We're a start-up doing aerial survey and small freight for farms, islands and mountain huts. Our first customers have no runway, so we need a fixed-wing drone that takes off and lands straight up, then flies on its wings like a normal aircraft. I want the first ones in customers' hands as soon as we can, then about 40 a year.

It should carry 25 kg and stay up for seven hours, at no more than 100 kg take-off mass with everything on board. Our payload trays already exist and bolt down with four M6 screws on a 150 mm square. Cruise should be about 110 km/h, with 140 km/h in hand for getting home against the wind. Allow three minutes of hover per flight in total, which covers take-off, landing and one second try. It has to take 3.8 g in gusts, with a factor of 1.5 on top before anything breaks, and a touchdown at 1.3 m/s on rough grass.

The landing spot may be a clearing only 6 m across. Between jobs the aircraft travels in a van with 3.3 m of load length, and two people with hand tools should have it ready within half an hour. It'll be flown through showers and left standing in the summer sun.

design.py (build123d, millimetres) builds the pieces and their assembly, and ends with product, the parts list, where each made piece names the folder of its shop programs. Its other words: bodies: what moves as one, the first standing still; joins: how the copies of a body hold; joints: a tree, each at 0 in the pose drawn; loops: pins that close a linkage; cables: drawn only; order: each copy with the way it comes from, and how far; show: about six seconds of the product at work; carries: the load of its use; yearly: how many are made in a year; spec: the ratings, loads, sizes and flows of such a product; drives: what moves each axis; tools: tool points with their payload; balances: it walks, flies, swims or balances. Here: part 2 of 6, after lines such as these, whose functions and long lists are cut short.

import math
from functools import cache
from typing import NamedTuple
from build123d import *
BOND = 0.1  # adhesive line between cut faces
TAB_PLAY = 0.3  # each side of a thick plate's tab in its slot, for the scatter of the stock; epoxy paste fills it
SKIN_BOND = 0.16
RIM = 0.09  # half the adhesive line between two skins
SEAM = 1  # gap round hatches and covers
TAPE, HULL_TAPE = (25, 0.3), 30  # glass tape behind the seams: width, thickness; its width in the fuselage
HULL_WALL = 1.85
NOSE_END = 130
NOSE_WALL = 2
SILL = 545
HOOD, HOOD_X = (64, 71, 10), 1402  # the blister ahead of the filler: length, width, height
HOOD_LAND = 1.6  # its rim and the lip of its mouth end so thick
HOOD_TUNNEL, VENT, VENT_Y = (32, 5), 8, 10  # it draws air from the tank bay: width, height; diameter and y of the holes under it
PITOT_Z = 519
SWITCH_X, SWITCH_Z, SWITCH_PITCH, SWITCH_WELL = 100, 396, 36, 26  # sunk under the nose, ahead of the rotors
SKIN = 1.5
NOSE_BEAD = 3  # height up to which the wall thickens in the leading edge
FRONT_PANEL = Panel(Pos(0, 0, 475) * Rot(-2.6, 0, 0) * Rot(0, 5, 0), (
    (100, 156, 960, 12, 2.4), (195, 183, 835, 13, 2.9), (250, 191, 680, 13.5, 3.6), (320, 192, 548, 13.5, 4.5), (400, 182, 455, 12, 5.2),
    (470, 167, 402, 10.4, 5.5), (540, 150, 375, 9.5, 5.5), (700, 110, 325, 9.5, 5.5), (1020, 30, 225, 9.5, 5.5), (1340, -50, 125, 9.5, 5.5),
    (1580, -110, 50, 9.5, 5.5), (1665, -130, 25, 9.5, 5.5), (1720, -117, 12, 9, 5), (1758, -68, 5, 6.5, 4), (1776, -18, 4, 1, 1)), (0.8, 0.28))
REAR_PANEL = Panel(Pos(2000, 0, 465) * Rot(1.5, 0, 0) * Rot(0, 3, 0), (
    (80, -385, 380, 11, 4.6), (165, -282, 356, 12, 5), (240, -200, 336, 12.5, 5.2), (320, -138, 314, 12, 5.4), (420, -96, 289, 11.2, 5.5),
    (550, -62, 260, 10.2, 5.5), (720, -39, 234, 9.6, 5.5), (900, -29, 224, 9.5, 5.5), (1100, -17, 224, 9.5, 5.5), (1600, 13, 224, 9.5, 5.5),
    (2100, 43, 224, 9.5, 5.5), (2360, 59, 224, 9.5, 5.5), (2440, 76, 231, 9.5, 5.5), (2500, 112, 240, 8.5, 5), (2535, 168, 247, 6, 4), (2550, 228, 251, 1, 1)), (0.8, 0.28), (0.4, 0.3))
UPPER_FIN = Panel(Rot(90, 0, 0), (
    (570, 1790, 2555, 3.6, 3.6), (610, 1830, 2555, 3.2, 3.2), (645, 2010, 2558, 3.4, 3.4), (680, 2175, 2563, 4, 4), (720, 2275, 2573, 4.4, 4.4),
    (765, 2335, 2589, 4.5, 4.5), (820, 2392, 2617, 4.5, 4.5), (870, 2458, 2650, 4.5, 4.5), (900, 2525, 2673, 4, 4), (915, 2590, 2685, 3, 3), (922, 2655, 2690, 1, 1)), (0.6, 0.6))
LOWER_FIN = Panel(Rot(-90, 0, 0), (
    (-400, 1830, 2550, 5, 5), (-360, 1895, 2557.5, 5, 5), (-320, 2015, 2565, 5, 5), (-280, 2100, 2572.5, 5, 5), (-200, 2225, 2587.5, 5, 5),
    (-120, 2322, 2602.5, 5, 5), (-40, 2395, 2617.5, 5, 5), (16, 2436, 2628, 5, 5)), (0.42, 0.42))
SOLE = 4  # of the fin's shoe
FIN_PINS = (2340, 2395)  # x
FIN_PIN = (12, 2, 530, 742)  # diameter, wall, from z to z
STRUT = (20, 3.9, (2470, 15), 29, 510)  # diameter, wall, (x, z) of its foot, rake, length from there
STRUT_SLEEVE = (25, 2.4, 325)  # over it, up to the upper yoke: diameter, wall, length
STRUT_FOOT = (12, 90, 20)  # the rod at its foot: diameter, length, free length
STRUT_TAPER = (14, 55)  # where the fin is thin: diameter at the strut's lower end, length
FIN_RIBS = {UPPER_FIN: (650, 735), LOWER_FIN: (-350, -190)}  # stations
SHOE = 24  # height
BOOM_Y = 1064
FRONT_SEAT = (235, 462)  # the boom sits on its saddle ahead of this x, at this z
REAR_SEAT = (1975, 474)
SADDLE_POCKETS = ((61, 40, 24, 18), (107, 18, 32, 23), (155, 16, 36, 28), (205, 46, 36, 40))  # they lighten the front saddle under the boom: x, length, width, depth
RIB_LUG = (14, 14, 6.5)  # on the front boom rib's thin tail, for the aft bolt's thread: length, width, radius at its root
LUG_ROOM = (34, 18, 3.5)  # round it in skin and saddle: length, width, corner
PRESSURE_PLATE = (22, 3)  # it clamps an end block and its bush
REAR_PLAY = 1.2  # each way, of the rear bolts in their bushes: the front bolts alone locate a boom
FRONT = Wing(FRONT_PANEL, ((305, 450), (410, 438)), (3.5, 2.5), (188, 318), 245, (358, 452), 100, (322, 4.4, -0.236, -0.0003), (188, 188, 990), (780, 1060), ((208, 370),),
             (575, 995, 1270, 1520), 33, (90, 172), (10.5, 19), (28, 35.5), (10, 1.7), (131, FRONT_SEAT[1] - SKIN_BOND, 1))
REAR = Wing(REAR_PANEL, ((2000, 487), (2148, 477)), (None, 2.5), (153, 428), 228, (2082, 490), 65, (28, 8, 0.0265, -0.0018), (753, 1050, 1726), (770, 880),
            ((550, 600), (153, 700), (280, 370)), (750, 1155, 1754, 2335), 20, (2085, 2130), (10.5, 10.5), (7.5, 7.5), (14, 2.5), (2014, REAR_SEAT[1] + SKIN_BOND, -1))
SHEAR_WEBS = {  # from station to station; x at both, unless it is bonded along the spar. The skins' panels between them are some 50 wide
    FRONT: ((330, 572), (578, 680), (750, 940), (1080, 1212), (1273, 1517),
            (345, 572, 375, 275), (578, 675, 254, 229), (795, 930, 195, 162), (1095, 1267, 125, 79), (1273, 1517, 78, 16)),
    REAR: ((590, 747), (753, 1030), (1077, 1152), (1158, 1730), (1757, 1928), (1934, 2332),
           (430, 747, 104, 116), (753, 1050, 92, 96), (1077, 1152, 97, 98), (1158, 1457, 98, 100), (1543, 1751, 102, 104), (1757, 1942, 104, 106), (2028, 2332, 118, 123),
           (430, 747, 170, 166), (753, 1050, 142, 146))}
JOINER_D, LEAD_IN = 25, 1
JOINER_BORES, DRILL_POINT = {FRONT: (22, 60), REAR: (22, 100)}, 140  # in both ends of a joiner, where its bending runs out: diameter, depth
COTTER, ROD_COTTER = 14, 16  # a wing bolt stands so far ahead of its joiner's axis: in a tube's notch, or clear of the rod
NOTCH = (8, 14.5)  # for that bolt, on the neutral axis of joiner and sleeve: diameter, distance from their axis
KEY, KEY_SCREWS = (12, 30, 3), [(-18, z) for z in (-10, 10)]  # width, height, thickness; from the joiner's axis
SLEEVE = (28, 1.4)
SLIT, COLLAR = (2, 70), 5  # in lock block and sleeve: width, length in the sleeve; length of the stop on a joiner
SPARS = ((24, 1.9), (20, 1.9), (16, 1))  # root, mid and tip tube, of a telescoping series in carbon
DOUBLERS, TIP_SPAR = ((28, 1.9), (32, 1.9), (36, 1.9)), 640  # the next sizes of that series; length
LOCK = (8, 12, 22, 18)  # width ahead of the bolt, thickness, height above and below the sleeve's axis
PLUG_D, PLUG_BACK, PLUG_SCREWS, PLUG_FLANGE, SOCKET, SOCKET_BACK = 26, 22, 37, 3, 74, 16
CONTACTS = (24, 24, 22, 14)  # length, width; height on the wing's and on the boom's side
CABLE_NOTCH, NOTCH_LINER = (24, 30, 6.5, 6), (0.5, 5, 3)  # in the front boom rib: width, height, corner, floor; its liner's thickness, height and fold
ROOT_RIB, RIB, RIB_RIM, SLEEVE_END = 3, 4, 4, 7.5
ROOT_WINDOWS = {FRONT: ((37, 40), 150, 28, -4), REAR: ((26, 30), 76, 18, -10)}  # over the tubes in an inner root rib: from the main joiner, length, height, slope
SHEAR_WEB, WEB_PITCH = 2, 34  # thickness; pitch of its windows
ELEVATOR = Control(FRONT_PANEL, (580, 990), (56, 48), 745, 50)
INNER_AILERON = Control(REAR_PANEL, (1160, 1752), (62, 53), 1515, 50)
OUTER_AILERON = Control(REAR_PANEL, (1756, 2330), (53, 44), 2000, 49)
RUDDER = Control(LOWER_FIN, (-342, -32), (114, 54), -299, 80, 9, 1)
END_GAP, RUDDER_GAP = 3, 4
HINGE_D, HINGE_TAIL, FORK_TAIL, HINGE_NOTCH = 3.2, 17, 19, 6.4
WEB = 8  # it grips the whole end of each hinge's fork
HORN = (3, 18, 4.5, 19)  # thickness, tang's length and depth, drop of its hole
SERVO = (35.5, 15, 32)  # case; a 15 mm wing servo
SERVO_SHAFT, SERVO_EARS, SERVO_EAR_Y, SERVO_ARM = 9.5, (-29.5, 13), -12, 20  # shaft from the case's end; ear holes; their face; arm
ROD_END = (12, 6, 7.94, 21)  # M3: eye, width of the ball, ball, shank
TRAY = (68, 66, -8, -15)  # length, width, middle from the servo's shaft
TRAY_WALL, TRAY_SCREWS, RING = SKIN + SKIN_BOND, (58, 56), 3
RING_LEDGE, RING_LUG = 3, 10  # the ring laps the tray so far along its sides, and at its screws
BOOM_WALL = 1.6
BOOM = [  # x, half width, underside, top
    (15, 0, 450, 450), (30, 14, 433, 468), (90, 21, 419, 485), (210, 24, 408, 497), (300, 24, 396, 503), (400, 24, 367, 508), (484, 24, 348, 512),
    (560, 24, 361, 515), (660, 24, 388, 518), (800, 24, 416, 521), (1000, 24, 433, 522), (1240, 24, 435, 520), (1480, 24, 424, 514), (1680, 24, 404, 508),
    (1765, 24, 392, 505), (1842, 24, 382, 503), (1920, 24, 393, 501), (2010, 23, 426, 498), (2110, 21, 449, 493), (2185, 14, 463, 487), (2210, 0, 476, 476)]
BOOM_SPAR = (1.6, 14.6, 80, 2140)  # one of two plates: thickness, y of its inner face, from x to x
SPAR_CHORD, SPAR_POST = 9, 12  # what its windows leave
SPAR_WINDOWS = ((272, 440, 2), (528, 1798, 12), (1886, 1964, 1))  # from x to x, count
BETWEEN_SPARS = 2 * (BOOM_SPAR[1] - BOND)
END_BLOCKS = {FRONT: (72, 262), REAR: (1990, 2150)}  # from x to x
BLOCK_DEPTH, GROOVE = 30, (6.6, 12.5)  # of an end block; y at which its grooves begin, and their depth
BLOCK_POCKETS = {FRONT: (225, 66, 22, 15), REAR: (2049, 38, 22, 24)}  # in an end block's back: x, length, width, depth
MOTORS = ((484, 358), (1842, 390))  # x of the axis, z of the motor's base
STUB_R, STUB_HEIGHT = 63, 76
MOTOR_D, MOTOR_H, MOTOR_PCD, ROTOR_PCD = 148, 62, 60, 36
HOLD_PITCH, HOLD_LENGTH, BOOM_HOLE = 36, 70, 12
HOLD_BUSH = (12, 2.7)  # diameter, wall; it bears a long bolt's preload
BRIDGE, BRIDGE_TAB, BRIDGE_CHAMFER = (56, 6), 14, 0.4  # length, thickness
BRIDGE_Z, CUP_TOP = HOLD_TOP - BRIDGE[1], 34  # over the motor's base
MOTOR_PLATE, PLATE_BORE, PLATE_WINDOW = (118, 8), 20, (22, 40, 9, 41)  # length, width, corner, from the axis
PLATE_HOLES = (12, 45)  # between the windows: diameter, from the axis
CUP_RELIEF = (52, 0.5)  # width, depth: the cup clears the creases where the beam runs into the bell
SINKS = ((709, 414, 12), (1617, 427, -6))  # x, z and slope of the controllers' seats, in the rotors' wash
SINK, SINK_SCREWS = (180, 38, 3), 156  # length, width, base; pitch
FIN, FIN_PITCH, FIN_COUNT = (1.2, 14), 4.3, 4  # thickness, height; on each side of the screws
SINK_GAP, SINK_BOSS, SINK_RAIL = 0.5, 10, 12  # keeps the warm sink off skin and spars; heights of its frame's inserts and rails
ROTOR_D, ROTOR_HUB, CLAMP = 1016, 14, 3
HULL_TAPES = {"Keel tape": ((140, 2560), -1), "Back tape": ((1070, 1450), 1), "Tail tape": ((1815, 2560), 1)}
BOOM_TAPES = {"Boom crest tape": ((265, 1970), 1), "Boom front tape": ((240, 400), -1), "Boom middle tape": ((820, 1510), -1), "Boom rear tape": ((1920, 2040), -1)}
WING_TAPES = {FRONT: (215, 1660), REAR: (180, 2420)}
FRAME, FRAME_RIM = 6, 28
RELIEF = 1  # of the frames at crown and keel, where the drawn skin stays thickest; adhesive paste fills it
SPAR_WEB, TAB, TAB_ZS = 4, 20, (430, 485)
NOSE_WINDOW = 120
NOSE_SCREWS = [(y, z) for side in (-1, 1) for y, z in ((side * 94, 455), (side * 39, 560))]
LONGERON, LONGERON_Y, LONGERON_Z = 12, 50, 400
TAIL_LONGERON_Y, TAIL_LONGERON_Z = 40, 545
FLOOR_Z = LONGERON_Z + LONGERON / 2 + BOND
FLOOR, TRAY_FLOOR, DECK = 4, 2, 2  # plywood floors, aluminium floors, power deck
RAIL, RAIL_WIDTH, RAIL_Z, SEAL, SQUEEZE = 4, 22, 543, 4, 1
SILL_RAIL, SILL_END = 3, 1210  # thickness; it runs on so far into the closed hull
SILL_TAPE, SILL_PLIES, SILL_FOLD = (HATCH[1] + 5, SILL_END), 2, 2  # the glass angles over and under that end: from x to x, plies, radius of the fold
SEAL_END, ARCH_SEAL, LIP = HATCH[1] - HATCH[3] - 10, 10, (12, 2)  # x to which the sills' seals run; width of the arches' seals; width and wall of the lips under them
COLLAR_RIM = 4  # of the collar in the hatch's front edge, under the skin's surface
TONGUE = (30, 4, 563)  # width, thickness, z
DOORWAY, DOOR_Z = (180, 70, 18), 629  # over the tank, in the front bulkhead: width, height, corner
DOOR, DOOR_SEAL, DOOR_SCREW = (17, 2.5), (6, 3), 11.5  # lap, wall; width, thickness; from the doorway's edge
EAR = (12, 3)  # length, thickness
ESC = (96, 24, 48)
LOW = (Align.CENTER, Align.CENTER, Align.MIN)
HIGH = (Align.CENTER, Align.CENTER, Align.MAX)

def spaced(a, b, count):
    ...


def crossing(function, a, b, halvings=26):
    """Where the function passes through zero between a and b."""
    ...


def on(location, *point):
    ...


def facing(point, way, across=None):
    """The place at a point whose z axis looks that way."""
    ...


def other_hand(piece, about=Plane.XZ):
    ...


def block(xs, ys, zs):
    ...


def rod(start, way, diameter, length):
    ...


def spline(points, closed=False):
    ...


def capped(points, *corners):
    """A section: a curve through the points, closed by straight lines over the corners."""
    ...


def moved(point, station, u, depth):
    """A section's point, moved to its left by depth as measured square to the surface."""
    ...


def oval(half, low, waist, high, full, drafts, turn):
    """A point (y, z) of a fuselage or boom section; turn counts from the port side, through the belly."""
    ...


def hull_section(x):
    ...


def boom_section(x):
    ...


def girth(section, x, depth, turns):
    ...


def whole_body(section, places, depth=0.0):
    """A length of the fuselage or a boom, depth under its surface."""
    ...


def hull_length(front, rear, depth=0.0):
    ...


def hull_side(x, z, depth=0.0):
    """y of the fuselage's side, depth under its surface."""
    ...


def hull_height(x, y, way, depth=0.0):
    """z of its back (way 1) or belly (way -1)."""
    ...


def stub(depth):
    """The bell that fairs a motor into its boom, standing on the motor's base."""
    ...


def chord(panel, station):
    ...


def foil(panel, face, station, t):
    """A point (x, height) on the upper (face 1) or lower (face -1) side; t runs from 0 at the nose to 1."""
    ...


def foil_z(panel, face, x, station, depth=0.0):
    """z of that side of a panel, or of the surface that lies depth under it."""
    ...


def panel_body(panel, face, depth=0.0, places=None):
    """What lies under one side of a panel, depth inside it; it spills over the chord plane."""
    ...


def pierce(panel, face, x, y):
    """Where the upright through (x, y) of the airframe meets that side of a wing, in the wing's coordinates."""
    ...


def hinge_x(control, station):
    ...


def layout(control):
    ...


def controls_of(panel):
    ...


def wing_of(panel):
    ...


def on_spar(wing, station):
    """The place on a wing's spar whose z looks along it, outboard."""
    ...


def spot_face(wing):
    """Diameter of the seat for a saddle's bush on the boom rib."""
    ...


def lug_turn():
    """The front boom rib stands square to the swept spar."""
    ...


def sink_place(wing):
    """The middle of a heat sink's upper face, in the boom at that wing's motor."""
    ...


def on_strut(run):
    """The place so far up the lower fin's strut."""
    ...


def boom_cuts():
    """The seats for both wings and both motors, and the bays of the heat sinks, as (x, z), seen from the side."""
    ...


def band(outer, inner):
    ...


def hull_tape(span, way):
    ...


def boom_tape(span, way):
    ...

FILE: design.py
@cache
def nose_tape(wing):
    """Inside a wing's leading edge."""
    def side(face, station, depth):
        bead = lambda t: (max(wing.panel.beads) + BOND) * max(0, 1 - foil(wing.panel, face, station, t)[1] / NOSE_BEAD / 2)
        point = lambda t: moved(lambda s, u: foil(wing.panel, face, s, u), station, t, -SKIN - SKIN_BOND - BOND - bead(t) - depth)
        nose = crossing(lambda t: point(t)[1], -0.02, 0.5)
        edge = crossing(lambda t: math.dist(point(t), point(nose)) - TAPE[0] / 2 + 0.5, nose, 0.5)
        return [(x, station, face * height) for x, height in map(point, spaced(nose, edge, 7))]
    first, last = WING_TAPES[wing]
    stations = [first + (last - first) * t ** 1.5 for t in spaced(0, 1, 40)]
    sections = [band(*(side(1, station, depth)[:0:-1] + side(-1, station, depth) for depth in (0, TAPE[1]))) for station in stations]
    with BuildPart() as tape:
        loft(sections)
    return tape.part


def make_keel_tape():
    return hull_tape(*HULL_TAPES["Keel tape"])


def make_back_tape():
    return hull_tape(*HULL_TAPES["Back tape"])


def make_tail_tape():
    return hull_tape(*HULL_TAPES["Tail tape"])


@cache
def make_boom_crest_tape():
    return boom_tape(*BOOM_TAPES["Boom crest tape"])


@cache
def make_boom_front_tape():
    return boom_tape(*BOOM_TAPES["Boom front tape"])


@cache
def make_boom_middle_tape():
    return boom_tape(*BOOM_TAPES["Boom middle tape"])


@cache
def make_boom_rear_tape():
    return boom_tape(*BOOM_TAPES["Boom rear tape"])


def make_front_nose_tape_starboard():
    return nose_tape(FRONT)


def make_front_nose_tape_port():
    return other_hand(nose_tape(FRONT))


def make_rear_nose_tape_starboard():
    return nose_tape(REAR)


def make_rear_nose_tape_port():
    return other_hand(nose_tape(REAR))


@cache
def sill_tape(way):
    """An angle that is cured on top of (way 1) or under (way -1) the starboard sill rail's end, and leads the rail's force into the skin"""
    def fold(x, depth):
        corner, tip = ((x, hull_side(x, z, HULL_WALL + SKIN_BOND + depth), z) for z in (seat + way * depth, seat + way * leg))
        return FilletPolyline((x, corner[1] + depth - leg, corner[2]), corner, tip, radius=SILL_FOLD - depth)
    seat, leg, sections = RAIL_Z - SILL_RAIL / 2 + way * (SILL_RAIL / 2 + BOND), TAPE[0] / 2, []
    for x in spaced(*SILL_TAPE, 4):
        with BuildLine() as section:
            outer, inner = fold(x, 0), fold(x, SILL_PLIES * TAPE[1])
            for end in (0, 1):
                Line(outer @ end, inner @ end)
        sections.append(Face(section.wire()))
    with BuildPart() as tape:
        loft(sections)
    return tape.part


def make_upper_sill_tape_starboard():
    return sill_tape(1)


def make_upper_sill_tape_port():
    return other_hand(sill_tape(1))


def make_lower_sill_tape_starboard():
    return sill_tape(-1)


def make_lower_sill_tape_port():
    return other_hand(sill_tape(-1))


# ---------------------------------------------------------------- Inside the wings and fins

def headroom(panel, place, thickness):
    """For a plate in the x-z plane of that place: the function that gives its lowest and highest z between the skins."""
    corners = Plane(place)

    def reach(face, x, y):
        z = 0
        for _ in range(3):
            a, b, c = corners.origin + corners.x_dir * x + corners.y_dir * y + corners.z_dir * z
            z += foil_z(panel, face, a, b, SKIN + SKIN_BOND) - c
        return face * z
    return cache(lambda x: [face * min(reach(face, x, way * thickness / 2) for way in (-1, 1)) for face in (-1, 1)])


def stretch(room, nose, tail):
    """From where to where a rib stands so high."""
    return [round(crossing(lambda x: room(x)[1] - room(x)[0] - height, 0, far, 10)) for height, far in ((nose, -500), (tail, 500))]


def fitted_outline(room, span):
    xs = [span[0] + (span[1] - span[0]) * t ** 1.5 for t in spaced(0, 1, 10)]
    bottom, top = ([(x, room(x)[k]) for x in xs] for k in (0, 1))
    with BuildSketch() as outline:
        with BuildLine():
            Spline(*top)
            Line(top[-1], bottom[-1])
            Spline(*bottom)
            Line(bottom[0], top[0])
        make_face()
    return outline.sketch


def rib_face(room, span, place, thickness, tubes, solid=False, corner=2.5):
    """A rib with a seat for each tube (place, diameter), and windows; none between the tubes if it is solid."""
    posts, lit = [], stretch(room, 2 * (RIB_RIM + corner) + 3, 2 * (RIB_RIM + corner) + 1)
    outline = fitted_outline(room, span)
    with BuildSketch() as rib:
        add(outline)
        for tube, d in tubes:
            axis = Plane(place.inverse() * tube)
            way = axis.z_dir / axis.z_dir.Y
            x, _, z = axis.origin - way * axis.origin.Y
            slant = thickness * math.hypot(way.X, way.Z) + d * (way.length - 1)
            with Locations(Location((x, z), math.degrees(math.atan2(way.Z, way.X)))):
                SlotCenterToCenter(slant, d + 2 * BOND, mode=Mode.SUBTRACT) if slant > BOND / 2 else Circle(d / 2 + BOND, mode=Mode.SUBTRACT)
            posts.append((x - d / 2 - RIB_RIM - 1, x + d / 2 + RIB_RIM + 1))
        if solid:
            posts = [(min(posts)[0] - RIB_RIM, max(posts)[1] + RIB_RIM)]
        first, last = max(lit[0], span[0] + 2 * RIB_RIM), min(lit[1], span[1] - 2 * RIB_RIM)
        ends = [first, *(max(first, min(round(x), last)) for post in sorted(posts) for x in post), last]
        for a, b in zip(ends[::2], ends[1::2]):
            if b - a > 14:
                with BuildSketch(mode=Mode.SUBTRACT) as window:
                    Polygon(*((x, room(x)[k] + RIB_RIM * (1 - 2 * k)) for x, k in ((a, 0), (b, 0), (b, 1), (a, 1))), align=None)
                    fillet(window.vertices(), corner)
    return rib.sketch


def upright_plate(face, thickness):
    with BuildPart() as plate:
        extrude(Plane.XZ * face, amount=thickness / 2, both=True)
    return plate.part


def spar_at(wing, station):
    """The thickest spar tube there: place and diameter."""
    spans = (*zip(wing.tubes, (*wing.lengths, math.inf)), *wing.doublers)
    return on_spar(wing, station), max(d for (d, _), (start, length) in zip(SPARS + DOUBLERS, spans) if start <= station < start + length - 20)


def fin_tubes(panel):
    """The pins of the upper fin or the strut of the lower one: places in the airframe, and diameters at the ribs."""
    if panel is UPPER_FIN:
        return [(Pos(x, 0, FIN_PIN[2]), FIN_PIN[0]) for x in FIN_PINS]
    return [(on_strut(0), STRUT_SLEEVE[0])]


def rib_place(panel, station):
    lead, trail = chord(panel, station)[:2]
    return Pos(round(lead + 0.35 * (trail - lead)), station, 0)


def rib(panel, station):
    place, wing = rib_place(panel, station), wing_of(panel)
    room = headroom(panel, place, RIB)
    span = stretch(room, 8, 4)
    if wing:  # it begins behind the nose tape
        span[0] = round(chord(panel, station)[0] + SKIN + TAPE[0] / 2 - place.position.X)
    for control in controls_of(panel):
        if control.ends[0] - END_GAP <= station <= control.ends[1] + END_GAP:
            span[1] = round(hinge_x(control, station) - max(layout(control).radii) - WEB - 4 - place.position.X - 3 * (wing is None))
    tubes = [spar_at(wing, station)] if wing else [(panel.at.inverse() * tube, d) for tube, d in fin_tubes(panel)]
    return upright_plate(rib_face(room, span, place, RIB, tubes), RIB)

def shear_web_line(wing, k):
    """The place of a shear web, whose x runs along it, and its length."""
    first, last, *xs = SHEAR_WEBS[wing][k]
    beside = (spar_at(wing, first + 20)[1] / 2 + BOND + SHEAR_WEB / 2) * math.hypot(1, wing.spar[2]) * (1 if wing is FRONT else -1)
    a, b = (Vector(x, station) for x, station in zip(xs or [on_spar(wing, station).position.X + beside for station in (first, last)], (first, last)))
    return facing((a + b) / 2, (0, 0, 1), b - a), math.floor((b - a).length)


@cache
def shear_web(wing, k):
    place, length = shear_web_line(wing, k)
    room, count = headroom(wing.panel, place, 0.7 * SHEAR_WEB), round(length / WEB_PITCH)
    outline = fitted_outline(room, (-length / 2, length / 2))
    with BuildSketch() as face:
        add(outline)
        for x in spaced(-length / 2, length / 2, 2 * count)[1::2]:
            (low, high), wide = room(x), math.floor(length / count) - 2 * RIB_RIM
            if (tall := math.floor(high - low) - 2 * RIB_RIM) > RIB_RIM:
                with Locations((x, (low + high) / 2)):
                    RectangleRounded(wide, tall, 0.4 * min(wide, tall), mode=Mode.SUBTRACT)
    return upright_plate(face.sketch, SHEAR_WEB)


def across(x, y, z):
    """The place in the airframe whose z looks to starboard and whose x looks aft."""
    return facing((x, y, z), (0, 1, 0), (1, 0, 0))


def root_rib_place(wing, outer):
    x, z = wing.joiners[0]
    return Pos(x, wing.sleeve[1] - SLEEVE_END if outer else wing.sleeve[0] + SLEEVE_END, z)


def lead_hole(wing):
    """x and z of the grommet for the leads in an outer root rib, from the main joiner."""
    return wing.plug[0] - wing.joiners[0][0], wing.plug[1] - wing.joiners[0][1] - 2


def root_rib(wing, outer):
    """It carries the spar's load over into both sleeves; the inner one holds the plug, whose leads pass through the outer one."""
    at, into = root_rib_place(wing, outer), wing.panel.at.inverse()
    room = headroom(wing.panel, into * at, ROOT_RIB)
    clear = lambda x: room(x) if hull_section(max(at.position.X + x, 1))[0] < at.position.Y - 4 else (0, 0)
    tubes = [spar_at(wing, at.position.Y), *((into * across(x, 0, z), SLEEVE[0]) for x, z in wing.joiners)]
    x, z = (a - b for a, b in zip(wing.plug, wing.joiners[0]))
    face = rib_face(room, stretch(clear, TAPE[0] + 4 if outer else 14, 6), into * at, ROOT_RIB, tubes, solid=True)
    with BuildSketch() as outline:
        add(face)
        if outer:
            with Locations(lead_hole(wing)):
                Circle(PLUG_D / 2, mode=Mode.SUBTRACT)
        else:
            with Locations((x, z)):
                Circle(PLUG_BACK / 2 + 0.2, mode=Mode.SUBTRACT)
                with GridLocations(PLUG_SCREWS, 0, 2, 1):
                    Circle(1.5, mode=Mode.SUBTRACT)  # M3
            with Locations(ROOT_WINDOWS[wing][0]):
                SlotOverall(*ROOT_WINDOWS[wing][1:], mode=Mode.SUBTRACT)
    return upright_plate(outline.sketch, ROOT_RIB)


def boom_rib_place(wing):
    """Square to the spar, with the boom's bolts evenly on either side."""
    middle, spar = Vector(pierce(wing.panel, 1, sum(wing.bolts) / 2, BOOM_Y)), Plane(on_spar(wing, 0))
    return on_spar(wing, 0) * Pos(0, 0, round((middle - spar.origin).dot(spar.z_dir))) * Rot(90, 0, 0)


def boom_bolt_holes(wing):
    """In the boom rib: the middle of each bolt's spot face, and the way in."""
    into, (_, z, way) = (wing.panel.at * boom_rib_place(wing)).inverse(), wing.contacts
    marks = [Plane(into * Pos(x, BOOM_Y, z - way * foot)) for x, foot in zip(wing.bolts, wing.feet)]
    return [(tuple(mark.origin), tuple(mark.z_dir * -way)) for mark in marks]


@cache
@cache
def notch_place():
    """The middle of the cable notch's floor, as (x, z) in the front boom rib."""
    middle = sum(point[0] for point, _ in boom_bolt_holes(FRONT)) / 2
    return round(middle), round(headroom(FRONT.panel, boom_rib_place(FRONT), FRONT.boom_rib)(middle)[0]) + CABLE_NOTCH[3]


def boom_rib_face(wing):
    room, (fore, aft) = headroom(wing.panel, boom_rib_place(wing), wing.boom_rib), (point[0] for point, _ in boom_bolt_holes(wing))
    middle = (fore + aft) / 2
    outline = fitted_outline(room, (-22, round(aft) + (LUG_ROOM[0] / 2 - 1 if wing is FRONT else spot_face(wing) / 2 + 3)))
    with BuildSketch() as face:
        add(outline)
        Circle(spar_at(wing, BOOM_Y)[1] / 2 + BOND / 2, mode=Mode.SUBTRACT)
        if wing is FRONT:  # the boom's cables rise through this notch
            with Locations(notch_place()):
                RectangleRounded(*CABLE_NOTCH[:3], align=(Align.CENTER, Align.MIN), mode=Mode.SUBTRACT)
        else:  # the servos' leads pass through this hole
            with Locations((round(middle), round(sum(room(middle)) / 2))):
                Circle(7, mode=Mode.SUBTRACT)
    return face.sketch


@cache
def lug_face():
    """The front boom rib's outline with the lug that rises through the skin, so that the aft bolt has 2.5 diameters of thread."""
    plain, (x, _, z), (length, _, root) = boom_rib_face(FRONT), boom_bolt_holes(FRONT)[1][0], RIB_LUG
    with BuildSketch() as face:
        add(plain)
        with Locations((x, z + 1)):
            Rectangle(length, z + 2, align=(Align.CENTER, Align.MAX))
        fillet([corner for corner in face.vertices() if abs(abs(corner.X - x) - length / 2) < 0.01 and corner.Y < z], root)
    return face.sketch


@cache
def boom_rib(wing):
    plate, holes, lug = upright_plate(boom_rib_face(wing), wing.boom_rib), boom_bolt_holes(wing), lug_face()
    with BuildPart() as block:
        add(plate)
        if wing is FRONT:
            extrude(Plane.XZ.offset(wing.boom_rib / 2) * lug, amount=RIB_LUG[1], dir=(0, 1, 0))
        add([rod(point, -Vector(way), spot_face(wing), 10) for point, way in holes], mode=Mode.SUBTRACT)
        add([rod(point, way, 6, 40) for point, way in holes], mode=Mode.SUBTRACT)  # M6
    return block.part


def tube(size, length, notches=(), lead_in=0.0):
    """Along z, with notches across its -x side at those z, and a chamfer on both ends."""
    with BuildPart() as piece:
        Cylinder(size[0] / 2, length, align=LOW, rotation=(0, 0, 90))
        if lead_in:
            chamfer(piece.edges().filter_by(GeomType.CIRCLE), lead_in)
        Cylinder(size[0] / 2 - size[1], length, align=LOW, mode=Mode.SUBTRACT)
        for z in notches:
            with Locations(Pos(-NOTCH[1], 0, z) * Rot(90, 0, 0) * Rot(0, 0, 180)):
                Cylinder(NOTCH[0] / 2, size[0], mode=Mode.SUBTRACT)
    return piece.part


def spar_tube(size, length):
    """Bought: ground outside and mandrel-true inside, cut to length and chamfered."""
    return tube(size, length, lead_in=0.5)


def key_y(wing):
    return wing.web + SPAR_WEB / 2 + KEY[2] / 2


def joiner_notches(wing):
    """For the port wing's bolt, the key, and the starboard wing's bolt."""
    return [wing.sleeve[1] + y for y in (-wing.lock, key_y(wing), wing.lock)]


def drill_tip(d):
    return d / 2 / math.tan(math.radians(DRILL_POINT / 2))


def joiner(wing, k):
    length, (d, depth) = 2 * wing.sleeve[1], JOINER_BORES[wing]
    plain = tube((JOINER_D, wing.joiner_walls[k]), length, joiner_notches(wing), LEAD_IN)
    with BuildPart() as piece:
        add(plain)
        with Locations(Pos(0, 0, depth), Pos(0, 0, length - depth) * Rot(180, 0, 0)):
            Cylinder(d / 2, depth, align=HIGH, mode=Mode.SUBTRACT)
            Cone(d / 2, 0, drill_tip(d), align=LOW, mode=Mode.SUBTRACT)
    return piece.part


@cache
def make_joiner_key():
    """Screwed to the starboard spar web, its edge stands in a joiner's notch and sets it endwise and in roll."""
    width, height, thickness = KEY
    edge = round(NOTCH[1] - math.sqrt(NOTCH[0] ** 2 - thickness ** 2) / 2, 1)
    with BuildSketch() as face:
        with Locations((-edge - width / 2, 0)):
            RectangleRounded(width, height, 2)
        with Locations(*KEY_SCREWS):
            Circle(1.6, mode=Mode.SUBTRACT)
    return upright_plate(face.sketch, thickness)


def sleeve_notch(wing):
    return wing.lock - wing.sleeve[0]


def sleeve(wing):
    """It is slit under its lock block, so that it closes on the joiner."""
    plain = tube(SLEEVE, wing.sleeve[1] - wing.sleeve[0], [sleeve_notch(wing)])
    with BuildPart() as piece:
        add(plain)
        with BuildSketch(Plane.YZ):
            with Locations((0, sleeve_notch(wing))):
                SlotOverall(SLIT[1], SLIT[0], rotation=90)
        extrude(amount=-SLEEVE[0], mode=Mode.SUBTRACT)
    return piece.part


@cache
def make_joiner_collar():
    """Bonded on a joiner; the wing is pushed home against it."""
    return tube(SLEEVE, COLLAR)


def lock_block_face(bolt):
    ahead, _, above, below = LOCK
    width = ahead + bolt + below
    with BuildSketch() as face:
        with Locations((below - width / 2, (above - below) / 2)):
            Rectangle(width, above + below)
        chamfer(face.vertices().group_by(Axis.X)[-1].sort_by(Axis.Y)[-1], 11)
        fillet(face.vertices().group_by(Axis.Y)[0].sort_by(Axis.X)[-1], 14)
        fillet(face.vertices().group_by(Axis.X)[0], 2)
        Circle(SLEEVE[0] / 2 + BOND / 2, mode=Mode.SUBTRACT)
    return face.sketch


def lock_block(bolt):
    """A pinch clamp: the wing bolt draws its slit and the sleeve shut on the joiner."""
    plate = upright_plate(lock_block_face(bolt), LOCK[1])
    with BuildPart() as lock:
        add(plate)
        with Locations(Pos(-bolt, 0, 0) * Rot(0, 0, 180)):
            Cylinder(3.2, LOCK[2], align=LOW, mode=Mode.SUBTRACT)
            Cylinder(3, LOCK[3], align=HIGH, mode=Mode.SUBTRACT)  # M6
            Box(2 * bolt, LOCK[1], SLIT[0], mode=Mode.SUBTRACT)
    return lock.part


@cache
def make_lock_block():
    """Its bolt lies in the joiner's notch as a safety catch."""
    return lock_block(COTTER)


@cache
def make_rod_lock_block():
    """Its bolt passes ahead of the carbon rod, whose fibres stay uncut."""
    return lock_block(ROD_COTTER)


def web_place(control):
    shape = layout(control)
    return shape.bed * shape.axis(sum(shape.ends) / 2) * Pos(-round(max(shape.radii) + 2) - WEB / 2, 0, 0) * Rot(0, 0, 90)


def hinge_web(control):
    """It closes the panel ahead of a control surface, and holds the hinges."""
    shape, place = layout(control), web_place(control)
    half = round((shape.ends[1] - shape.ends[0]) / 2) - 7
    outline = fitted_outline(headroom(control.panel, place, WEB), (-half, half))
    with BuildSketch() as face:
        add(outline)
        with Locations(*((on(place.inverse() * shape.bed * shape.axis(y), 0, 0, 0)[0], 0) for y in shape.hinges())):
            Circle((HINGE_D + 2 * BOND) / 2, mode=Mode.SUBTRACT)
    return upright_plate(face.sketch, WEB)


def make_fin_shoe():
    """The tail skid: a sole, and a plug that is bonded between the lower fin's skins and takes the strut."""
    def ring(station):
        rim = [(x, station, height) for x, height in (foil(LOWER_FIN, 1, station, t) for t in spaced(-1, 1, 32))]
        return capped(rim)

    def core(station):
        place = rib_place(LOWER_FIN, station)
        room = headroom(LOWER_FIN, place, 0)
        return (place * Plane.XZ.location * fitted_outline(room, stretch(room, 8, 3))).face()
    soles, cores = [ring(0), ring(-SOLE)], [core(0.5 - SOLE), core(-SHOE)]
    with BuildPart() as shoe:
        loft(soles, ruled=True)
        loft(cores, ruled=True)
        with Locations(LOWER_FIN.at.inverse() * on_strut(0)):
            Cylinder(STRUT_FOOT[0] / 2 + BOND, 2 * SHOE, align=LOW, mode=Mode.SUBTRACT)
    return shoe.part


# ---------------------------------------------------------------- Linkages: x aft from the hinge, z into the panel

def servo_place(control):
    return Pos(-control.reach, 0, TRAY_WALL + SERVO[1] / 2)


def linkage(control):
    """The middles of both balls, on the servo's arm and on the horn."""
    y = HORN[0] / 2 + ROD_END[1] / 2
    return Vector(on(servo_place(control), 0, y, -SERVO_ARM)), Vector(0, y, -HORN[3])


@cache
def make_horn():
    thickness, tang, depth, drop = HORN
    with BuildPart() as horn:
        with BuildSketch(Plane.XZ) as face:
            Polygon((0, depth - BOND), (0, -2), (-4.5, -drop + 4), (-4.5, -drop - 4.5), (3.5, -drop - 4.5), (tang, 0), (tang, depth - BOND), align=None)
            fillet(face.vertices().group_by(Axis.Y)[0], 3.5)
            with Locations((0, -drop)):
                Circle(1.5, mode=Mode.SUBTRACT)  # M3
        extrude(amount=thickness / 2, both=True)
    return horn.part


@cache
def make_servo_tray_starboard():
    """The cover of a servo's bay, with the posts that the servo is screwed to; its origin lies under the shaft."""
    with BuildPart() as tray:
        with BuildSketch():
            with Locations(TRAY[2:]):
                RectangleRounded(*TRAY[:2], 5)
                with GridLocations(*TRAY_SCREWS, 2, 2):
                    Circle(1.7, mode=Mode.SUBTRACT)
            RectangleRounded(22, HORN[0] + 2, 2, mode=Mode.SUBTRACT)
        extrude(amount=TRAY_WALL)
        with Locations(*((x, SERVO_EAR_Y - 6, TRAY_WALL) for x in SERVO_EARS)):
            Box(6.4, 8, SERVO[1] - 3, align=LOW)
        with Locations(*(Pos(x, SERVO_EAR_Y - 6, TRAY_WALL + SERVO[1] / 2) * Rot(90, 0, 0) for x in SERVO_EARS)):
            Cylinder(0.875, 8, mode=Mode.SUBTRACT)
    return tray.part


@cache
def make_servo_tray_port():
    return other_hand(make_servo_tray_starboard())


@cache
def make_tray_ring():
    """Bonded inside the skin; the tray is screwed to it."""
    with BuildPart() as ring:
        with BuildSketch():
            RectangleRounded(TRAY[0] + 8, TRAY[1] + 14, 8)
            RectangleRounded(TRAY[0] - 2 * RING_LEDGE, TRAY[1] - 2 * RING_LUG, 4, mode=Mode.SUBTRACT)
            RectangleRounded(TRAY[0] - 2 * RING_LUG, TRAY[1] - 2 * RING_LEDGE, 4, mode=Mode.SUBTRACT)
            with GridLocations(*TRAY_SCREWS, 2, 2):
                Circle(1.5, mode=Mode.SUBTRACT)  # M3
        extrude(amount=RING)
    return ring.part


# ---------------------------------------------------------------- Booms; y counts from a boom's middle. Each comes off as one unit

def boom_length(front, rear, depth=0.0):
    opened = lambda x: math.acos(1 - 2 * (x - BOOM[0][0]) / (BOOM[-1][0] - BOOM[0][0]))
    return whole_body(boom_section, [BOOM[0][0] + (BOOM[-1][0] - BOOM[0][0]) * (1 - math.cos(t)) / 2 for t in spaced(opened(front), opened(rear), 14)], depth)


@cache
def saddle(wing):
    """It carries the boom's lines on to the starboard wing, to which it is bonded."""
    x, z, way = wing.contacts
    body = boom_length(BOOM[0][0] + 0.5, FRONT_SEAT[0] + 10) if wing is FRONT else boom_length(REAR_SEAT[0] - 10, BOOM[-1][0] - 0.5)
    under = Pos(0, -BOOM_Y, 0) * wing.panel.at * Pos(0, 0, way * RIM) * panel_body(wing.panel, way, places=spaced(BOOM_Y - 50, BOOM_Y + 50, 2))
    end = FRONT_SEAT[0] if wing is FRONT else REAR_SEAT[0]
    with BuildPart() as piece:
        with BuildSketch(Plane.XZ):
            with Locations((end - way * (150 + SKIN_BOND), z - way * 60)):
                RectangleRounded(300, 120, 8)
        extrude(amount=30, both=True)
        add(body, mode=Mode.INTERSECT)
        add(under, mode=Mode.SUBTRACT)
        with Locations((x, 0, z)):
            Box(CONTACTS[0] + 2 * BOND, CONTACTS[1] + 2 * BOND, 140, mode=Mode.SUBTRACT)
        with Locations(*((bolt, 0, z) for bolt in wing.bolts)):
            Cylinder(wing.bush[0] / 2 + BOND, 140, mode=Mode.SUBTRACT)
        if wing is FRONT:
            for middle, length, width, depth in SADDLE_POCKETS:
                with BuildSketch(Plane.XY.offset(z)):
                    with Locations((middle, 0)):
                        RectangleRounded(length, width, 6)
                extrude(amount=-depth, mode=Mode.SUBTRACT)
            with BuildSketch(Plane.XY.offset(z - wing.feet[1] + 4)):
                with Locations(Pos(wing.bolts[1], 0) * lug_turn()):
                    RectangleRounded(*LUG_ROOM)
            extrude(amount=-30, mode=Mode.SUBTRACT)
    return piece.part


def end_block(wing):
    """It fills the boom's end between the spars, where two bolts draw it onto the saddle. The contacts' leads leave through its grooves."""
    x, z, way = wing.contacts
    fore, aft = END_BLOCKS[wing]
    body, out = boom_length(fore - 8, aft + 8, BOOM_WALL + SKIN_BOND), LOW if way > 0 else HIGH
    with BuildPart() as piece:
        with Locations(((fore + aft) / 2, 0, z)):
            Box(aft - fore, BETWEEN_SPARS, BLOCK_DEPTH, align=out)
        add(body, mode=Mode.INTERSECT)
        with Locations((x, 0, z)):
            Box(CONTACTS[0] + 2 * BOND, CONTACTS[1] + 2 * BOND, CONTACTS[3] + BOND, align=out, mode=Mode.SUBTRACT)
        with Locations(*((x + way * 70, side * (GROOVE[0] + 5), z) for side in (-1, 1))):
            Box(140, 10, 2 * GROOVE[1], mode=Mode.SUBTRACT)
        for bolt, grip in zip(wing.bolts, wing.grips):
            with Locations((bolt, 0, z + way * (grip - PRESSURE_PLATE[1]))):
                Cylinder(wing.bush[0] / 2 + BOND, 60, mode=Mode.SUBTRACT)
                Cylinder(PRESSURE_PLATE[0] / 2 + 2 * BOND + REAR_PLAY * (wing is REAR), 60, align=out, mode=Mode.SUBTRACT)
        middle, length, width, depth = BLOCK_POCKETS[wing]
        with BuildSketch(Plane.XY.offset(z + way * BLOCK_DEPTH)):
            with Locations((middle, 0)):
                RectangleRounded(length, width, 6)
        extrude(amount=-way * depth, mode=Mode.SUBTRACT)
    return piece.part


@cache
def make_front_block_bush():
    return tube(FRONT.bush, FRONT.grips[0] - PRESSURE_PLATE[1])


@cache
def make_long_block_bush():
    return tube(FRONT.bush, FRONT.grips[1] - PRESSURE_PLATE[1])


@cache
def make_front_saddle_bush():
    return tube(FRONT.bush, FRONT.feet[0])


@cache
def make_long_saddle_bush():
    return tube(FRONT.bush, FRONT.feet[1])


@cache
def make_rear_boom_bush():
    """The same in saddle and end block."""
    return tube(REAR.bush, REAR.feet[0])


@cache
def boom_room(x):
    """The lowest and the highest z of a spar inside the boom's skin."""
    point = lambda turn: girth(boom_section, x, BOOM_WALL + SKIN_BOND, [turn])[0]
    return [point(crossing(lambda turn: point(turn)[1] - BOOM_SPAR[1] - BOOM_SPAR[0], end, 0.5))[2] for end in (0.25, 0.75)]


def spar_window(a, b):
    """The corners of a window that leaves both chords, also over the motors' cups and the heat sinks."""
    def foot(x):
        cups = [base + CUP_TOP + 2 - 0.4 * max(0, abs(x - axis) - STUB_R) for axis, base in MOTORS]
        sinks = [z + (x - middle) * math.tan(math.radians(slope)) + SINK_GAP for middle, z, slope in SINKS if abs(x - middle) < SINK[0] / 2 + 15]
        return max(boom_room(x)[0], *cups, *sinks)
    lift = SPAR_CHORD + max(foot(a + (b - a) * t) - foot(a) - (foot(b) - foot(a)) * t for t in spaced(0, 1, 8))
    return [(a, foot(a) + lift), (b, foot(b) + lift), (b, boom_room(b)[1] - SPAR_CHORD), (a, boom_room(a)[1] - SPAR_CHORD)]


@cache
def make_boom_spar():
    thickness, _, fore, aft = BOOM_SPAR
    xs, cuts = [fore + (aft - fore) * (1 - math.cos(t)) / 2 for t in spaced(0, math.pi, 70)], boom_cuts()
    bottom, top = ([(x, boom_room(x)[k]) for x in xs] for k in (0, 1))
    windows = [spar_window(round(a + SPAR_POST / 2), round(b - SPAR_POST / 2)) for row in SPAR_WINDOWS for a, b in zip(spaced(*row), spaced(*row)[1:])]
    with BuildSketch() as face:
        with BuildLine():
            Spline(*top)
            Line(top[-1], bottom[-1])
            Spline(*bottom)
            Line(bottom[0], top[0])
        make_face()
        add([cuts["wing seats"], cuts["sink bays"]], mode=Mode.SUBTRACT)
        for x, base in MOTORS:
            with BuildSketch(mode=Mode.SUBTRACT) as arch:  # over the cup
                Polygon(*((x + way * run, base + CUP_TOP + 2 - drop) for way, run, drop in ((-1, STUB_R + 100, 40), (1, STUB_R + 100, 40), (1, STUB_R, 0), (-1, STUB_R, 0))), align=None)
                fillet(arch.vertices().group_by(Axis.Y)[-1], 30)
            with Locations((x, base + BRIDGE_Z + BRIDGE[1] / 2)):
                with GridLocations(HOLD_PITCH, 0, 2, 1):
                    Rectangle(BRIDGE_TAB + 2 * BOND, BRIDGE[1] + 2 * TAB_PLAY, mode=Mode.SUBTRACT)
        for corners in windows:
            with BuildSketch(mode=Mode.SUBTRACT) as window:
                Polygon(*corners, align=None)
                fillet(window.vertices(), 10)
    return upright_plate(face.sketch, thickness)


@cache
def make_hold_bridge():
    """It is tabbed into both spars; the long bolts clamp the motor's plate, the frame and its bushes to it."""
    with BuildPart() as bridge:
        with BuildSketch():
            RectangleRounded(BRIDGE[0], BETWEEN_SPARS, 2)
            with GridLocations(HOLD_PITCH, 0, 2, 1):
                Rectangle(BRIDGE_TAB, 2 * (BOOM_SPAR[1] + BOOM_SPAR[0]))
        extrude(amount=BRIDGE[1])
        with Locations((0, 0, BRIDGE[1])):
            with GridLocations(HOLD_PITCH, 0, 2, 1):
                CounterSinkHole(3.3, 3.3 + BRIDGE_CHAMFER, counter_sink_angle=90)
    return bridge.part


def sink_section():
    """The corners (y, z) of the heat sink's extrusion."""
    (_, width, base), (thickness, height) = SINK, FIN
    half = [(width / 2, 0)]
    for y in (width / 2 - k * FIN_PITCH for k in range(FIN_COUNT)):
        half += [(y, -base), (y, -base - height), (y - thickness, -base - height), (y - thickness, -base)][y == width / 2:]
    return half + [(-y, z) for y, z in half[::-1]]


@cache
def make_heat_sink():
    """It carries a controller on its back and closes its bay, with the fins in the air that the rotor draws"""
    with BuildPart() as sink:
        with BuildSketch(Plane.YZ):
            Polygon(*sink_section()[::-1], align=None)
        extrude(amount=SINK[0] / 2, both=True)
        with GridLocations(SINK_SCREWS, 0, 2, 1):
            Hole(2.25)
        with Locations(*((x, 0) for x in ears(ESC))):
            Hole(1.5)  # M3
    return sink.part


def sink_frame(wing):
    """Bonded between the spars, it closes the ends of a controller's bay and takes the sink's screws"""
    place, length = sink_place(wing), SINK[0] + 24
    body = place.inverse() * boom_length(place.position.X - length / 2 - 15, place.position.X + length / 2 + 15, BOOM_WALL + SKIN_BOND)
    with BuildPart() as frame:
        add(block((-length / 2, length / 2), (-BETWEEN_SPARS / 2, BETWEEN_SPARS / 2), (-30, SINK_RAIL)))
        add(body, mode=Mode.INTERSECT)
        Box(SINK[0] + 2, SINK[1], 30, align=HIGH, mode=Mode.SUBTRACT)
        Box(ESC[0] + 2 * EAR[0] + 12, ESC[1] + 1, 2 * SINK_RAIL, mode=Mode.SUBTRACT)
        with Locations((0, 0, SINK_BOSS / 2)):
            Box(length, ESC[1] + 1, SINK_RAIL, align=LOW, mode=Mode.SUBTRACT)
        with GridLocations(SINK_SCREWS, 0, 2, 1):
            Cylinder(5.5, SINK_BOSS, align=LOW)
            Cylinder(2.1, SINK_BOSS, align=LOW, mode=Mode.SUBTRACT)
            with Locations((0, 0, SINK_BOSS)):
                Cylinder(2.5, 8, align=HIGH, mode=Mode.SUBTRACT)
    return frame.part


@cache
def make_front_sink_frame():
    return sink_frame(FRONT)


@cache
def make_rear_sink_frame():
    return sink_frame(REAR)


@cache
def make_pressure_plate():
    with BuildPart() as plate:
        with BuildSketch():
            Circle(PRESSURE_PLATE[0] / 2)
            Circle(3.3, mode=Mode.SUBTRACT)
        extrude(amount=PRESSURE_PLATE[1])
    return plate.part


@cache
def make_motor_frame():
    """A cup that is bonded into a boom's bell and between its spars; a pilot and two keys locate the motor's plate and take its torque. z from the motor's base."""
    floor, (length, width, corner, radius), play = MOTOR_PLATE[1], PLATE_WINDOW, 0.2
    outer, inner = stub(BOOM_WALL + SKIN_BOND), stub(BOOM_WALL + SKIN_BOND + 2)
    relief = block((-70, 70), (-CUP_RELIEF[0] / 2, CUP_RELIEF[0] / 2), (floor, CUP_TOP)) - stub(BOOM_WALL + SKIN_BOND + CUP_RELIEF[1])
    with BuildPart() as frame:
        add(block((-70, 70), (-70, 70), (floor, CUP_TOP)))
        add(inner, mode=Mode.SUBTRACT)
        with Locations((0, 0, floor)):
            Box(2, 2 * STUB_R, CUP_TOP - floor - 8, align=LOW)  # a rib across the boom
        add(outer, mode=Mode.INTERSECT)
        add(relief, mode=Mode.SUBTRACT)
        with Locations((0, 0, floor)):
            Cylinder(MOTOR_PLATE[0] / 2, 3, align=LOW)
            Box(BRIDGE[0], BETWEEN_SPARS, BRIDGE_Z - floor, align=LOW)
        with Locations((0, 0, floor + 3)):
            Box(BRIDGE[0] - 5, BETWEEN_SPARS - 5, BRIDGE_Z, align=LOW, mode=Mode.SUBTRACT)
        with Locations(*((way * HOLD_PITCH / 2, 0, floor) for way in (-1, 1))):
            Box(3, BETWEEN_SPARS, BRIDGE_Z - floor, align=LOW)
            Cylinder(HOLD_BUSH[0] / 2 + 2.5, BRIDGE_Z - floor, align=LOW)
            Cylinder(HOLD_BUSH[0] / 2 + BOND, BRIDGE_Z, align=LOW, mode=Mode.SUBTRACT)
        with BuildSketch(Plane.XY.offset(floor)):
            Circle(PLATE_BORE / 2 - play)
            with Locations((0, radius), (0, -radius)):
                RectangleRounded(width - 2 * play, length - 2 * play, corner - play)
        extrude(amount=-4)
        chamfer(frame.edges().group_by(Axis.Z)[0], 1)
        with Locations((0, 0, floor)):
            with PolarLocations(MOTOR_PCD / 2, 4, 45):
                Cylinder(5.8, 7, align=LOW, mode=Mode.SUBTRACT)
    return frame.part


@cache
def make_motor_plate():
    with BuildPart() as plate:
        with BuildSketch():
            Circle(MOTOR_PLATE[0] / 2)
            with PolarLocations(MOTOR_PCD / 2, 4, 45):
                Circle(3.3, mode=Mode.SUBTRACT)
            with GridLocations(HOLD_PITCH, 0, 2, 1):
                Circle(3, mode=Mode.SUBTRACT)  # M6
            with PolarLocations(PLATE_WINDOW[3], 4):
                RectangleRounded(*PLATE_WINDOW[:3], mode=Mode.SUBTRACT)
            with PolarLocations(PLATE_HOLES[1], 4, 45):
                Circle(PLATE_HOLES[0] / 2, mode=Mode.SUBTRACT)
            Circle(PLATE_BORE / 2, mode=Mode.SUBTRACT)
        extrude(amount=MOTOR_PLATE[1])
    return plate.part


@cache
def make_clamp_plate():
    with BuildPart() as plate:
        with BuildSketch():
            Circle(ROTOR_PCD / 2 + 7)
            Circle(7.7, mode=Mode.SUBTRACT)
            with PolarLocations(ROTOR_PCD / 2, 4, 45):
                Circle(2.75, mode=Mode.SUBTRACT)
        extrude(amount=CLAMP)
    return plate.part


def make_front_main_joiner():
    return joiner(FRONT, 0)


def make_front_aft_joiner():
    return joiner(FRONT, 1)


def make_rear_main_joiner():
    """Bought: ground carbon rod, cut to length and chamfered."""
    with BuildPart() as piece:
        Cylinder(JOINER_D / 2, 2 * REAR.sleeve[1], align=LOW)
        chamfer(piece.edges().filter_by(GeomType.CIRCLE), LEAD_IN)
    return piece.part


def make_rear_aft_joiner():
    return joiner(REAR, 1)


def make_upper_fin_root_rib():
    return rib(UPPER_FIN, FIN_RIBS[UPPER_FIN][0])


def make_upper_fin_outer_rib():
    return rib(UPPER_FIN, FIN_RIBS[UPPER_FIN][1])


def make_lower_fin_root_rib():
    return rib(LOWER_FIN, FIN_RIBS[LOWER_FIN][0])


def make_lower_fin_outer_rib():
    return rib(LOWER_FIN, FIN_RIBS[LOWER_FIN][1])


@cache
def make_fin_pin():
    return tube(FIN_PIN[:2], FIN_PIN[3] - FIN_PIN[2])


def make_strut_foot():
    with BuildPart() as foot:
        Cylinder(STRUT_FOOT[0] / 2, STRUT_FOOT[1], align=LOW)
    return foot.part

def make_fin_strut():
    """With its sleeve it is the tail's landing spring: 3.8 kN and, without the fin's help, 372 MPa at a sink of 1.5 m/s."""
    (d, wall, *_, end), (tip, taper) = STRUT, STRUT_TAPER
    with BuildPart() as strut:
        Cone(tip / 2, d / 2, taper, align=LOW)
        with Locations((0, 0, taper)):
            Cylinder(d / 2, end - STRUT_FOOT[2] - taper, align=LOW)
        Cylinder(d / 2 - wall, end, align=LOW, mode=Mode.SUBTRACT)
    return strut.part


def make_strut_sleeve():
    return tube(STRUT_SLEEVE[:2], STRUT_SLEEVE[2])


@cache
def make_front_inner_root_rib():
    return root_rib(FRONT, outer=False)


@cache
def make_front_outer_root_rib():
    return root_rib(FRONT, outer=True)


@cache
def make_front_rib_a():
    return rib(FRONT_PANEL, FRONT.ribs[0])


@cache
def make_front_rib_b():
    return rib(FRONT_PANEL, FRONT.ribs[1])


@cache
def make_front_rib_c():
    return rib(FRONT_PANEL, FRONT.ribs[2])


@cache
def make_front_rib_d():
    return rib(FRONT_PANEL, FRONT.ribs[3])


def make_front_boom_rib_starboard():
    return boom_rib(FRONT)


def make_front_boom_rib_port():
    return other_hand(boom_rib(FRONT))


@cache
def make_front_root_spar():
    return spar_tube(SPARS[0], FRONT.lengths[0])


@cache
def make_front_mid_spar():
    return spar_tube(SPARS[1], FRONT.lengths[1])


@cache
def make_front_sleeve():
    return sleeve(FRONT)


def make_front_saddle_starboard():
    return saddle(FRONT)


def make_front_saddle_port():
    return other_hand(saddle(FRONT))


@cache
def make_rear_inner_root_rib():
    return root_rib(REAR, outer=False)


@cache
def make_rear_outer_root_rib():
    return root_rib(REAR, outer=True)


@cache
def make_rear_rib_a():
    return rib(REAR_PANEL, REAR.ribs[0])


@cache
def make_rear_rib_b():
    return rib(REAR_PANEL, REAR.ribs[1])


@cache
def make_rear_rib_c():
    return rib(REAR_PANEL, REAR.ribs[2])


@cache
def make_rear_rib_d():
    return rib(REAR_PANEL, REAR.ribs[3])


def make_rear_boom_rib_starboard():
    return boom_rib(REAR)


def make_rear_boom_rib_port():
    return other_hand(boom_rib(REAR))


@cache
def make_rear_root_spar():
    return spar_tube(SPARS[0], REAR.lengths[0])


@cache
def make_rear_mid_spar():
    return spar_tube(SPARS[1], REAR.lengths[1])


@cache
def make_rear_sleeve():
    return sleeve(REAR)


def make_rear_saddle_starboard():
    return saddle(REAR)


def make_rear_saddle_port():
    return other_hand(saddle(REAR))


def make_front_shear_web_a():
    return shear_web(FRONT, 0)


def make_front_shear_web_b():
    return shear_web(FRONT, 1)


def make_front_shear_web_c():
    return shear_web(FRONT, 2)


def make_front_shear_web_d():
    return shear_web(FRONT, 3)


def make_front_shear_web_e():
    return shear_web(FRONT, 4)


def make_front_shear_web_f():
    return shear_web(FRONT, 5)


def make_front_shear_web_g():
    return shear_web(FRONT, 6)


def make_front_shear_web_h():
    return shear_web(FRONT, 7)


def make_front_shear_web_i():
    return shear_web(FRONT, 8)


def make_front_shear_web_j():
    return shear_web(FRONT, 9)


def make_rear_shear_web_a():
    return shear_web(REAR, 0)


def make_rear_shear_web_b():
    return shear_web(REAR, 1)


def make_rear_shear_web_c():
    return shear_web(REAR, 2)


def make_rear_shear_web_d():
    return shear_web(REAR, 3)


def make_rear_shear_web_e():
    return shear_web(REAR, 4)


def make_rear_shear_web_f():
    return shear_web(REAR, 5)


def make_rear_shear_web_g():
    return shear_web(REAR, 6)


def make_rear_shear_web_h():
    return shear_web(REAR, 7)


def make_rear_shear_web_i():
    return shear_web(REAR, 8)


def make_rear_shear_web_j():
    return shear_web(REAR, 9)


def make_rear_shear_web_k():
    return shear_web(REAR, 10)


def make_rear_shear_web_l():
    return shear_web(REAR, 11)


def make_rear_shear_web_m():
    return shear_web(REAR, 12)


def make_rear_shear_web_n():
    return shear_web(REAR, 13)


def make_rear_shear_web_o():
    return shear_web(REAR, 14)


@cache
def make_front_spar_doubler():
    return spar_tube(DOUBLERS[0], FRONT.doublers[0][1])


@cache
def make_spar_doubler():
    return spar_tube(DOUBLERS[0], REAR.doublers[0][1])


@cache
def make_second_spar_doubler():
    return spar_tube(DOUBLERS[1], REAR.doublers[1][1])


@cache
def make_third_spar_doubler():
    return spar_tube(DOUBLERS[2], REAR.doublers[2][1])


@cache
def make_tip_spar():
    return spar_tube(SPARS[2], TIP_SPAR)


@cache
def make_elevator_web():
    return hinge_web(ELEVATOR)


@cache
def make_inner_aileron_web():
    return hinge_web(INNER_AILERON)


@cache
def make_outer_aileron_web():
    return hinge_web(OUTER_AILERON)


def make_rudder_web():
    return hinge_web(RUDDER)


@cache
def make_front_end_block():
    return end_block(FRONT)


@cache
def make_rear_end_block():
    return end_block(REAR)


@cache
def make_hold_bush():
    return tube(HOLD_BUSH, BRIDGE_Z - MOTOR_PLATE[1])


# ---------------------------------------------------------------- Fuselage

def ears(size):
    """Where the two screws of a bought unit stand, along its length."""
    return [way * (size[0] + EAR[0]) / 2 for way in (-1, 1)]


def standing(spot, z):
    return Pos(*spot[:2], z) * Rot(0, 0, spot[2])


def ear_places(z, *units):
    return [standing(spot, z) * Pos(x, 0, 0) for size, *spots in units for spot in spots for x in ears(size)]


def switch_places():
    """Of the master, the ignition and the arming switch, looking down."""
    return [facing((SWITCH_X, k * SWITCH_PITCH, SWITCH_Z), (0, 0, -1), (1, 0, 0)) for k in (-1, 0, 1)]


def make_vent_hood():
    """A blister over the tank bay's upper vents; its mouth looks aft."""
    (length, width, height), (tunnel, clear) = HOOD, HOOD_TUNNEL
    fore, middle, aft = (Vector(x, 0, hull_height(x, 0, 1)) for x in spaced(HOOD_X - length / 2, HOOD_X + length / 2, 2))
    base, back = Plane(facing(middle, (aft - fore).cross(Vector(0, 1, 0)), aft - fore)), hull_length(HOOD_X - length, HOOD_X + length, -SKIN_BOND)
    rise = height - HOOD_LAND
    radius = (length * length / 4 + rise * rise) / (2 * rise)
    with BuildPart() as hood:
        with Locations(base.offset(height - radius)):
            Sphere(radius, rotation=(0, 90, 0))
        with BuildSketch(base):
            Ellipse(length / 2, width / 2)
        extrude(amount=2 * height, both=True, mode=Mode.INTERSECT)
        with Locations(base * Pos(length / 2 - VENT, 0, 0)):
            Box(length, tunnel, 2 * clear, mode=Mode.SUBTRACT)
        with BuildSketch(base):  # the lip of the mouth
            Rectangle(length, tunnel, align=(Align.MIN, Align.CENTER))
            Circle(math.sqrt(radius ** 2 - (radius - rise + clear) ** 2), mode=Mode.SUBTRACT)
        extrude(amount=height, mode=Mode.SUBTRACT)
        add(back, mode=Mode.SUBTRACT)
    return hood.part


def make_nose_cap():
    places = [t * t for t in spaced(0.3, math.sqrt(NOSE_END), 14)]
    outer, inner = whole_body(hull_section, places), whole_body(hull_section, [t * t for t in spaced(3, math.sqrt(NOSE_END - 8), 10)], NOSE_WALL)
    mouth = frame_opening(NOSE_END, 18)
    with BuildPart() as hollow:
        add(inner)
        with Locations(*switch_places()):
            with Locations((0, 0, -3)):
                Cylinder(SWITCH_WELL / 2 + NOSE_WALL, 40, align=LOW, mode=Mode.SUBTRACT)
    with BuildPart() as cap:
        add(outer)
        add(hollow.part, mode=Mode.SUBTRACT)
        with Locations(*switch_places()):
            Cylinder(SWITCH_WELL / 2, 40, align=LOW, mode=Mode.SUBTRACT)
            Cylinder(8.15, 10, mode=Mode.SUBTRACT)
        extrude(Plane.YZ.offset(NOSE_END) * mouth, amount=-10, mode=Mode.SUBTRACT)
        with Locations(*(Pos(NOSE_END, y, z) * Rot(0, 90, 0) for y, z in NOSE_SCREWS)):
            Cylinder(1.2, 20, mode=Mode.SUBTRACT)
        with Locations((NOSE_END, 0, TONGUE[2])):  # room for the hatch's tongue
            Box(20, TONGUE[0] + 4, TONGUE[1] + 6, mode=Mode.SUBTRACT)
        with Locations(Pos(0, 0, PITOT_Z) * Rot(0, 90, 0)):
            Cylinder(3 + BOND, 60, align=LOW, mode=Mode.SUBTRACT)
    return cap.part


def frame_outline(x, thickness, gap=BOND, relief=RELIEF):
    """The fuselage's inside as (y, z), as far as a plate fits it."""
    depth = lambda turn: HULL_WALL + gap + relief * math.sin(turn * math.tau) ** 12
    faces = [[girth(hull_section, x + way * thickness / 2, depth(turn), [turn])[0] for turn in spaced(0.25, 1.25, 48)[:-1]] for way in (-1, 1)]
    return Face(Wire([spline([min(pair, key=lambda p: math.hypot(p[1], p[2] - hull_section(x)[2]))[1:] for pair in zip(*faces)], True)]))


def frame_opening(x, rim):
    half, low, waist, high, full, _ = hull_section(x)
    return Face(Wire([spline([oval(half - rim, low + rim, waist, high - rim, full, (0, 0), turn) for turn in spaced(0.25, 1.25, 24)[:-1]], True)]))


def longeron_seats(tail):
    return [(side * y, z) for y, z in [(LONGERON_Y, LONGERON_Z), (TAIL_LONGERON_Y, TAIL_LONGERON_Z)][:1 + tail] for side in (-1, 1)]


def cross_plate(face, thickness):
    with BuildPart() as plate:
        extrude(Plane.YZ * face, amount=thickness / 2, both=True)
    return plate.part


def nose_arch(rim, wall, foot):
    """An arch (y, z) so far under the surface at the hatch's front, down to that z."""
    outer, inner = frame_opening(NOSE_END, rim), frame_opening(NOSE_END, rim + wall)
    with BuildSketch() as arch:
        add(outer)
        add(inner, mode=Mode.SUBTRACT)
        with Locations((0, foot + 100)):
            Rectangle(400, 200, mode=Mode.INTERSECT)
    return arch.sketch


def make_nose_frame():
    """Below the sill its edge follows the steep sides; above, it is a square lip for the seal, so that the hatch slides off"""
    seat = COLLAR_RIM + SEAL - SQUEEZE
    body, crown, keel = hull_length(NOSE_END - 8, NOSE_END + FRAME + 8, HULL_WALL + SKIN_BOND), frame_opening(NOSE_END, seat), FLOOR_Z + 2 * FLOOR
    lip = nose_arch(seat, LIP[1], SILL - SEAM)
    with BuildPart() as plate:
        with BuildSketch(Plane.YZ.offset(NOSE_END)):
            add(crown)
            with Locations((0, SILL - SEAM - 100)):
                Rectangle(300, 200)
            with Locations((0, keel + NOSE_WINDOW / 2)):
                RectangleRounded(NOSE_WINDOW, NOSE_WINDOW, 16, mode=Mode.SUBTRACT)
            with Locations(*NOSE_SCREWS):
                Circle(1.7, mode=Mode.SUBTRACT)
            with Locations((0, TONGUE[2] - 1)):
                Rectangle(TONGUE[0] + 1, TONGUE[1] + 2.4, mode=Mode.SUBTRACT)
            with Locations(*longeron_seats(False)):
                Rectangle(LONGERON + 2 * BOND, LONGERON + 2 * BOND, mode=Mode.SUBTRACT)
        extrude(amount=FRAME)
        with BuildSketch(Plane.YZ.offset(NOSE_END + FRAME)):  # a rib round the window
            with Locations((0, keel + NOSE_WINDOW / 2)):
                RectangleRounded(NOSE_WINDOW + FRAME, NOSE_WINDOW + FRAME, 16 + FRAME / 2)
                RectangleRounded(NOSE_WINDOW, NOSE_WINDOW, 16, mode=Mode.SUBTRACT)
        extrude(amount=5)
        extrude(Plane.YZ.offset(NOSE_END) * lip, amount=LIP[0] - 2 * BOND, dir=(1, 0, 0))
        add(body, mode=Mode.INTERSECT)
    return plate.part


def doorway(grown):
    width, height, corner = DOORWAY
    with BuildSketch(mode=Mode.PRIVATE) as face:
        with Locations((0, DOOR_Z)):
            RectangleRounded(width + 2 * grown, height + 2 * grown, corner + grown)
    return face.sketch


def door_screws():
    y, z = (size / 2 + DOOR_SCREW for size in DOORWAY[:2])
    return [(side * a, DOOR_Z + b) for side in (-1, 1) for a, b in ((y, 0), (DOORWAY[0] / 4, z), (DOORWAY[0] / 4, -z))]
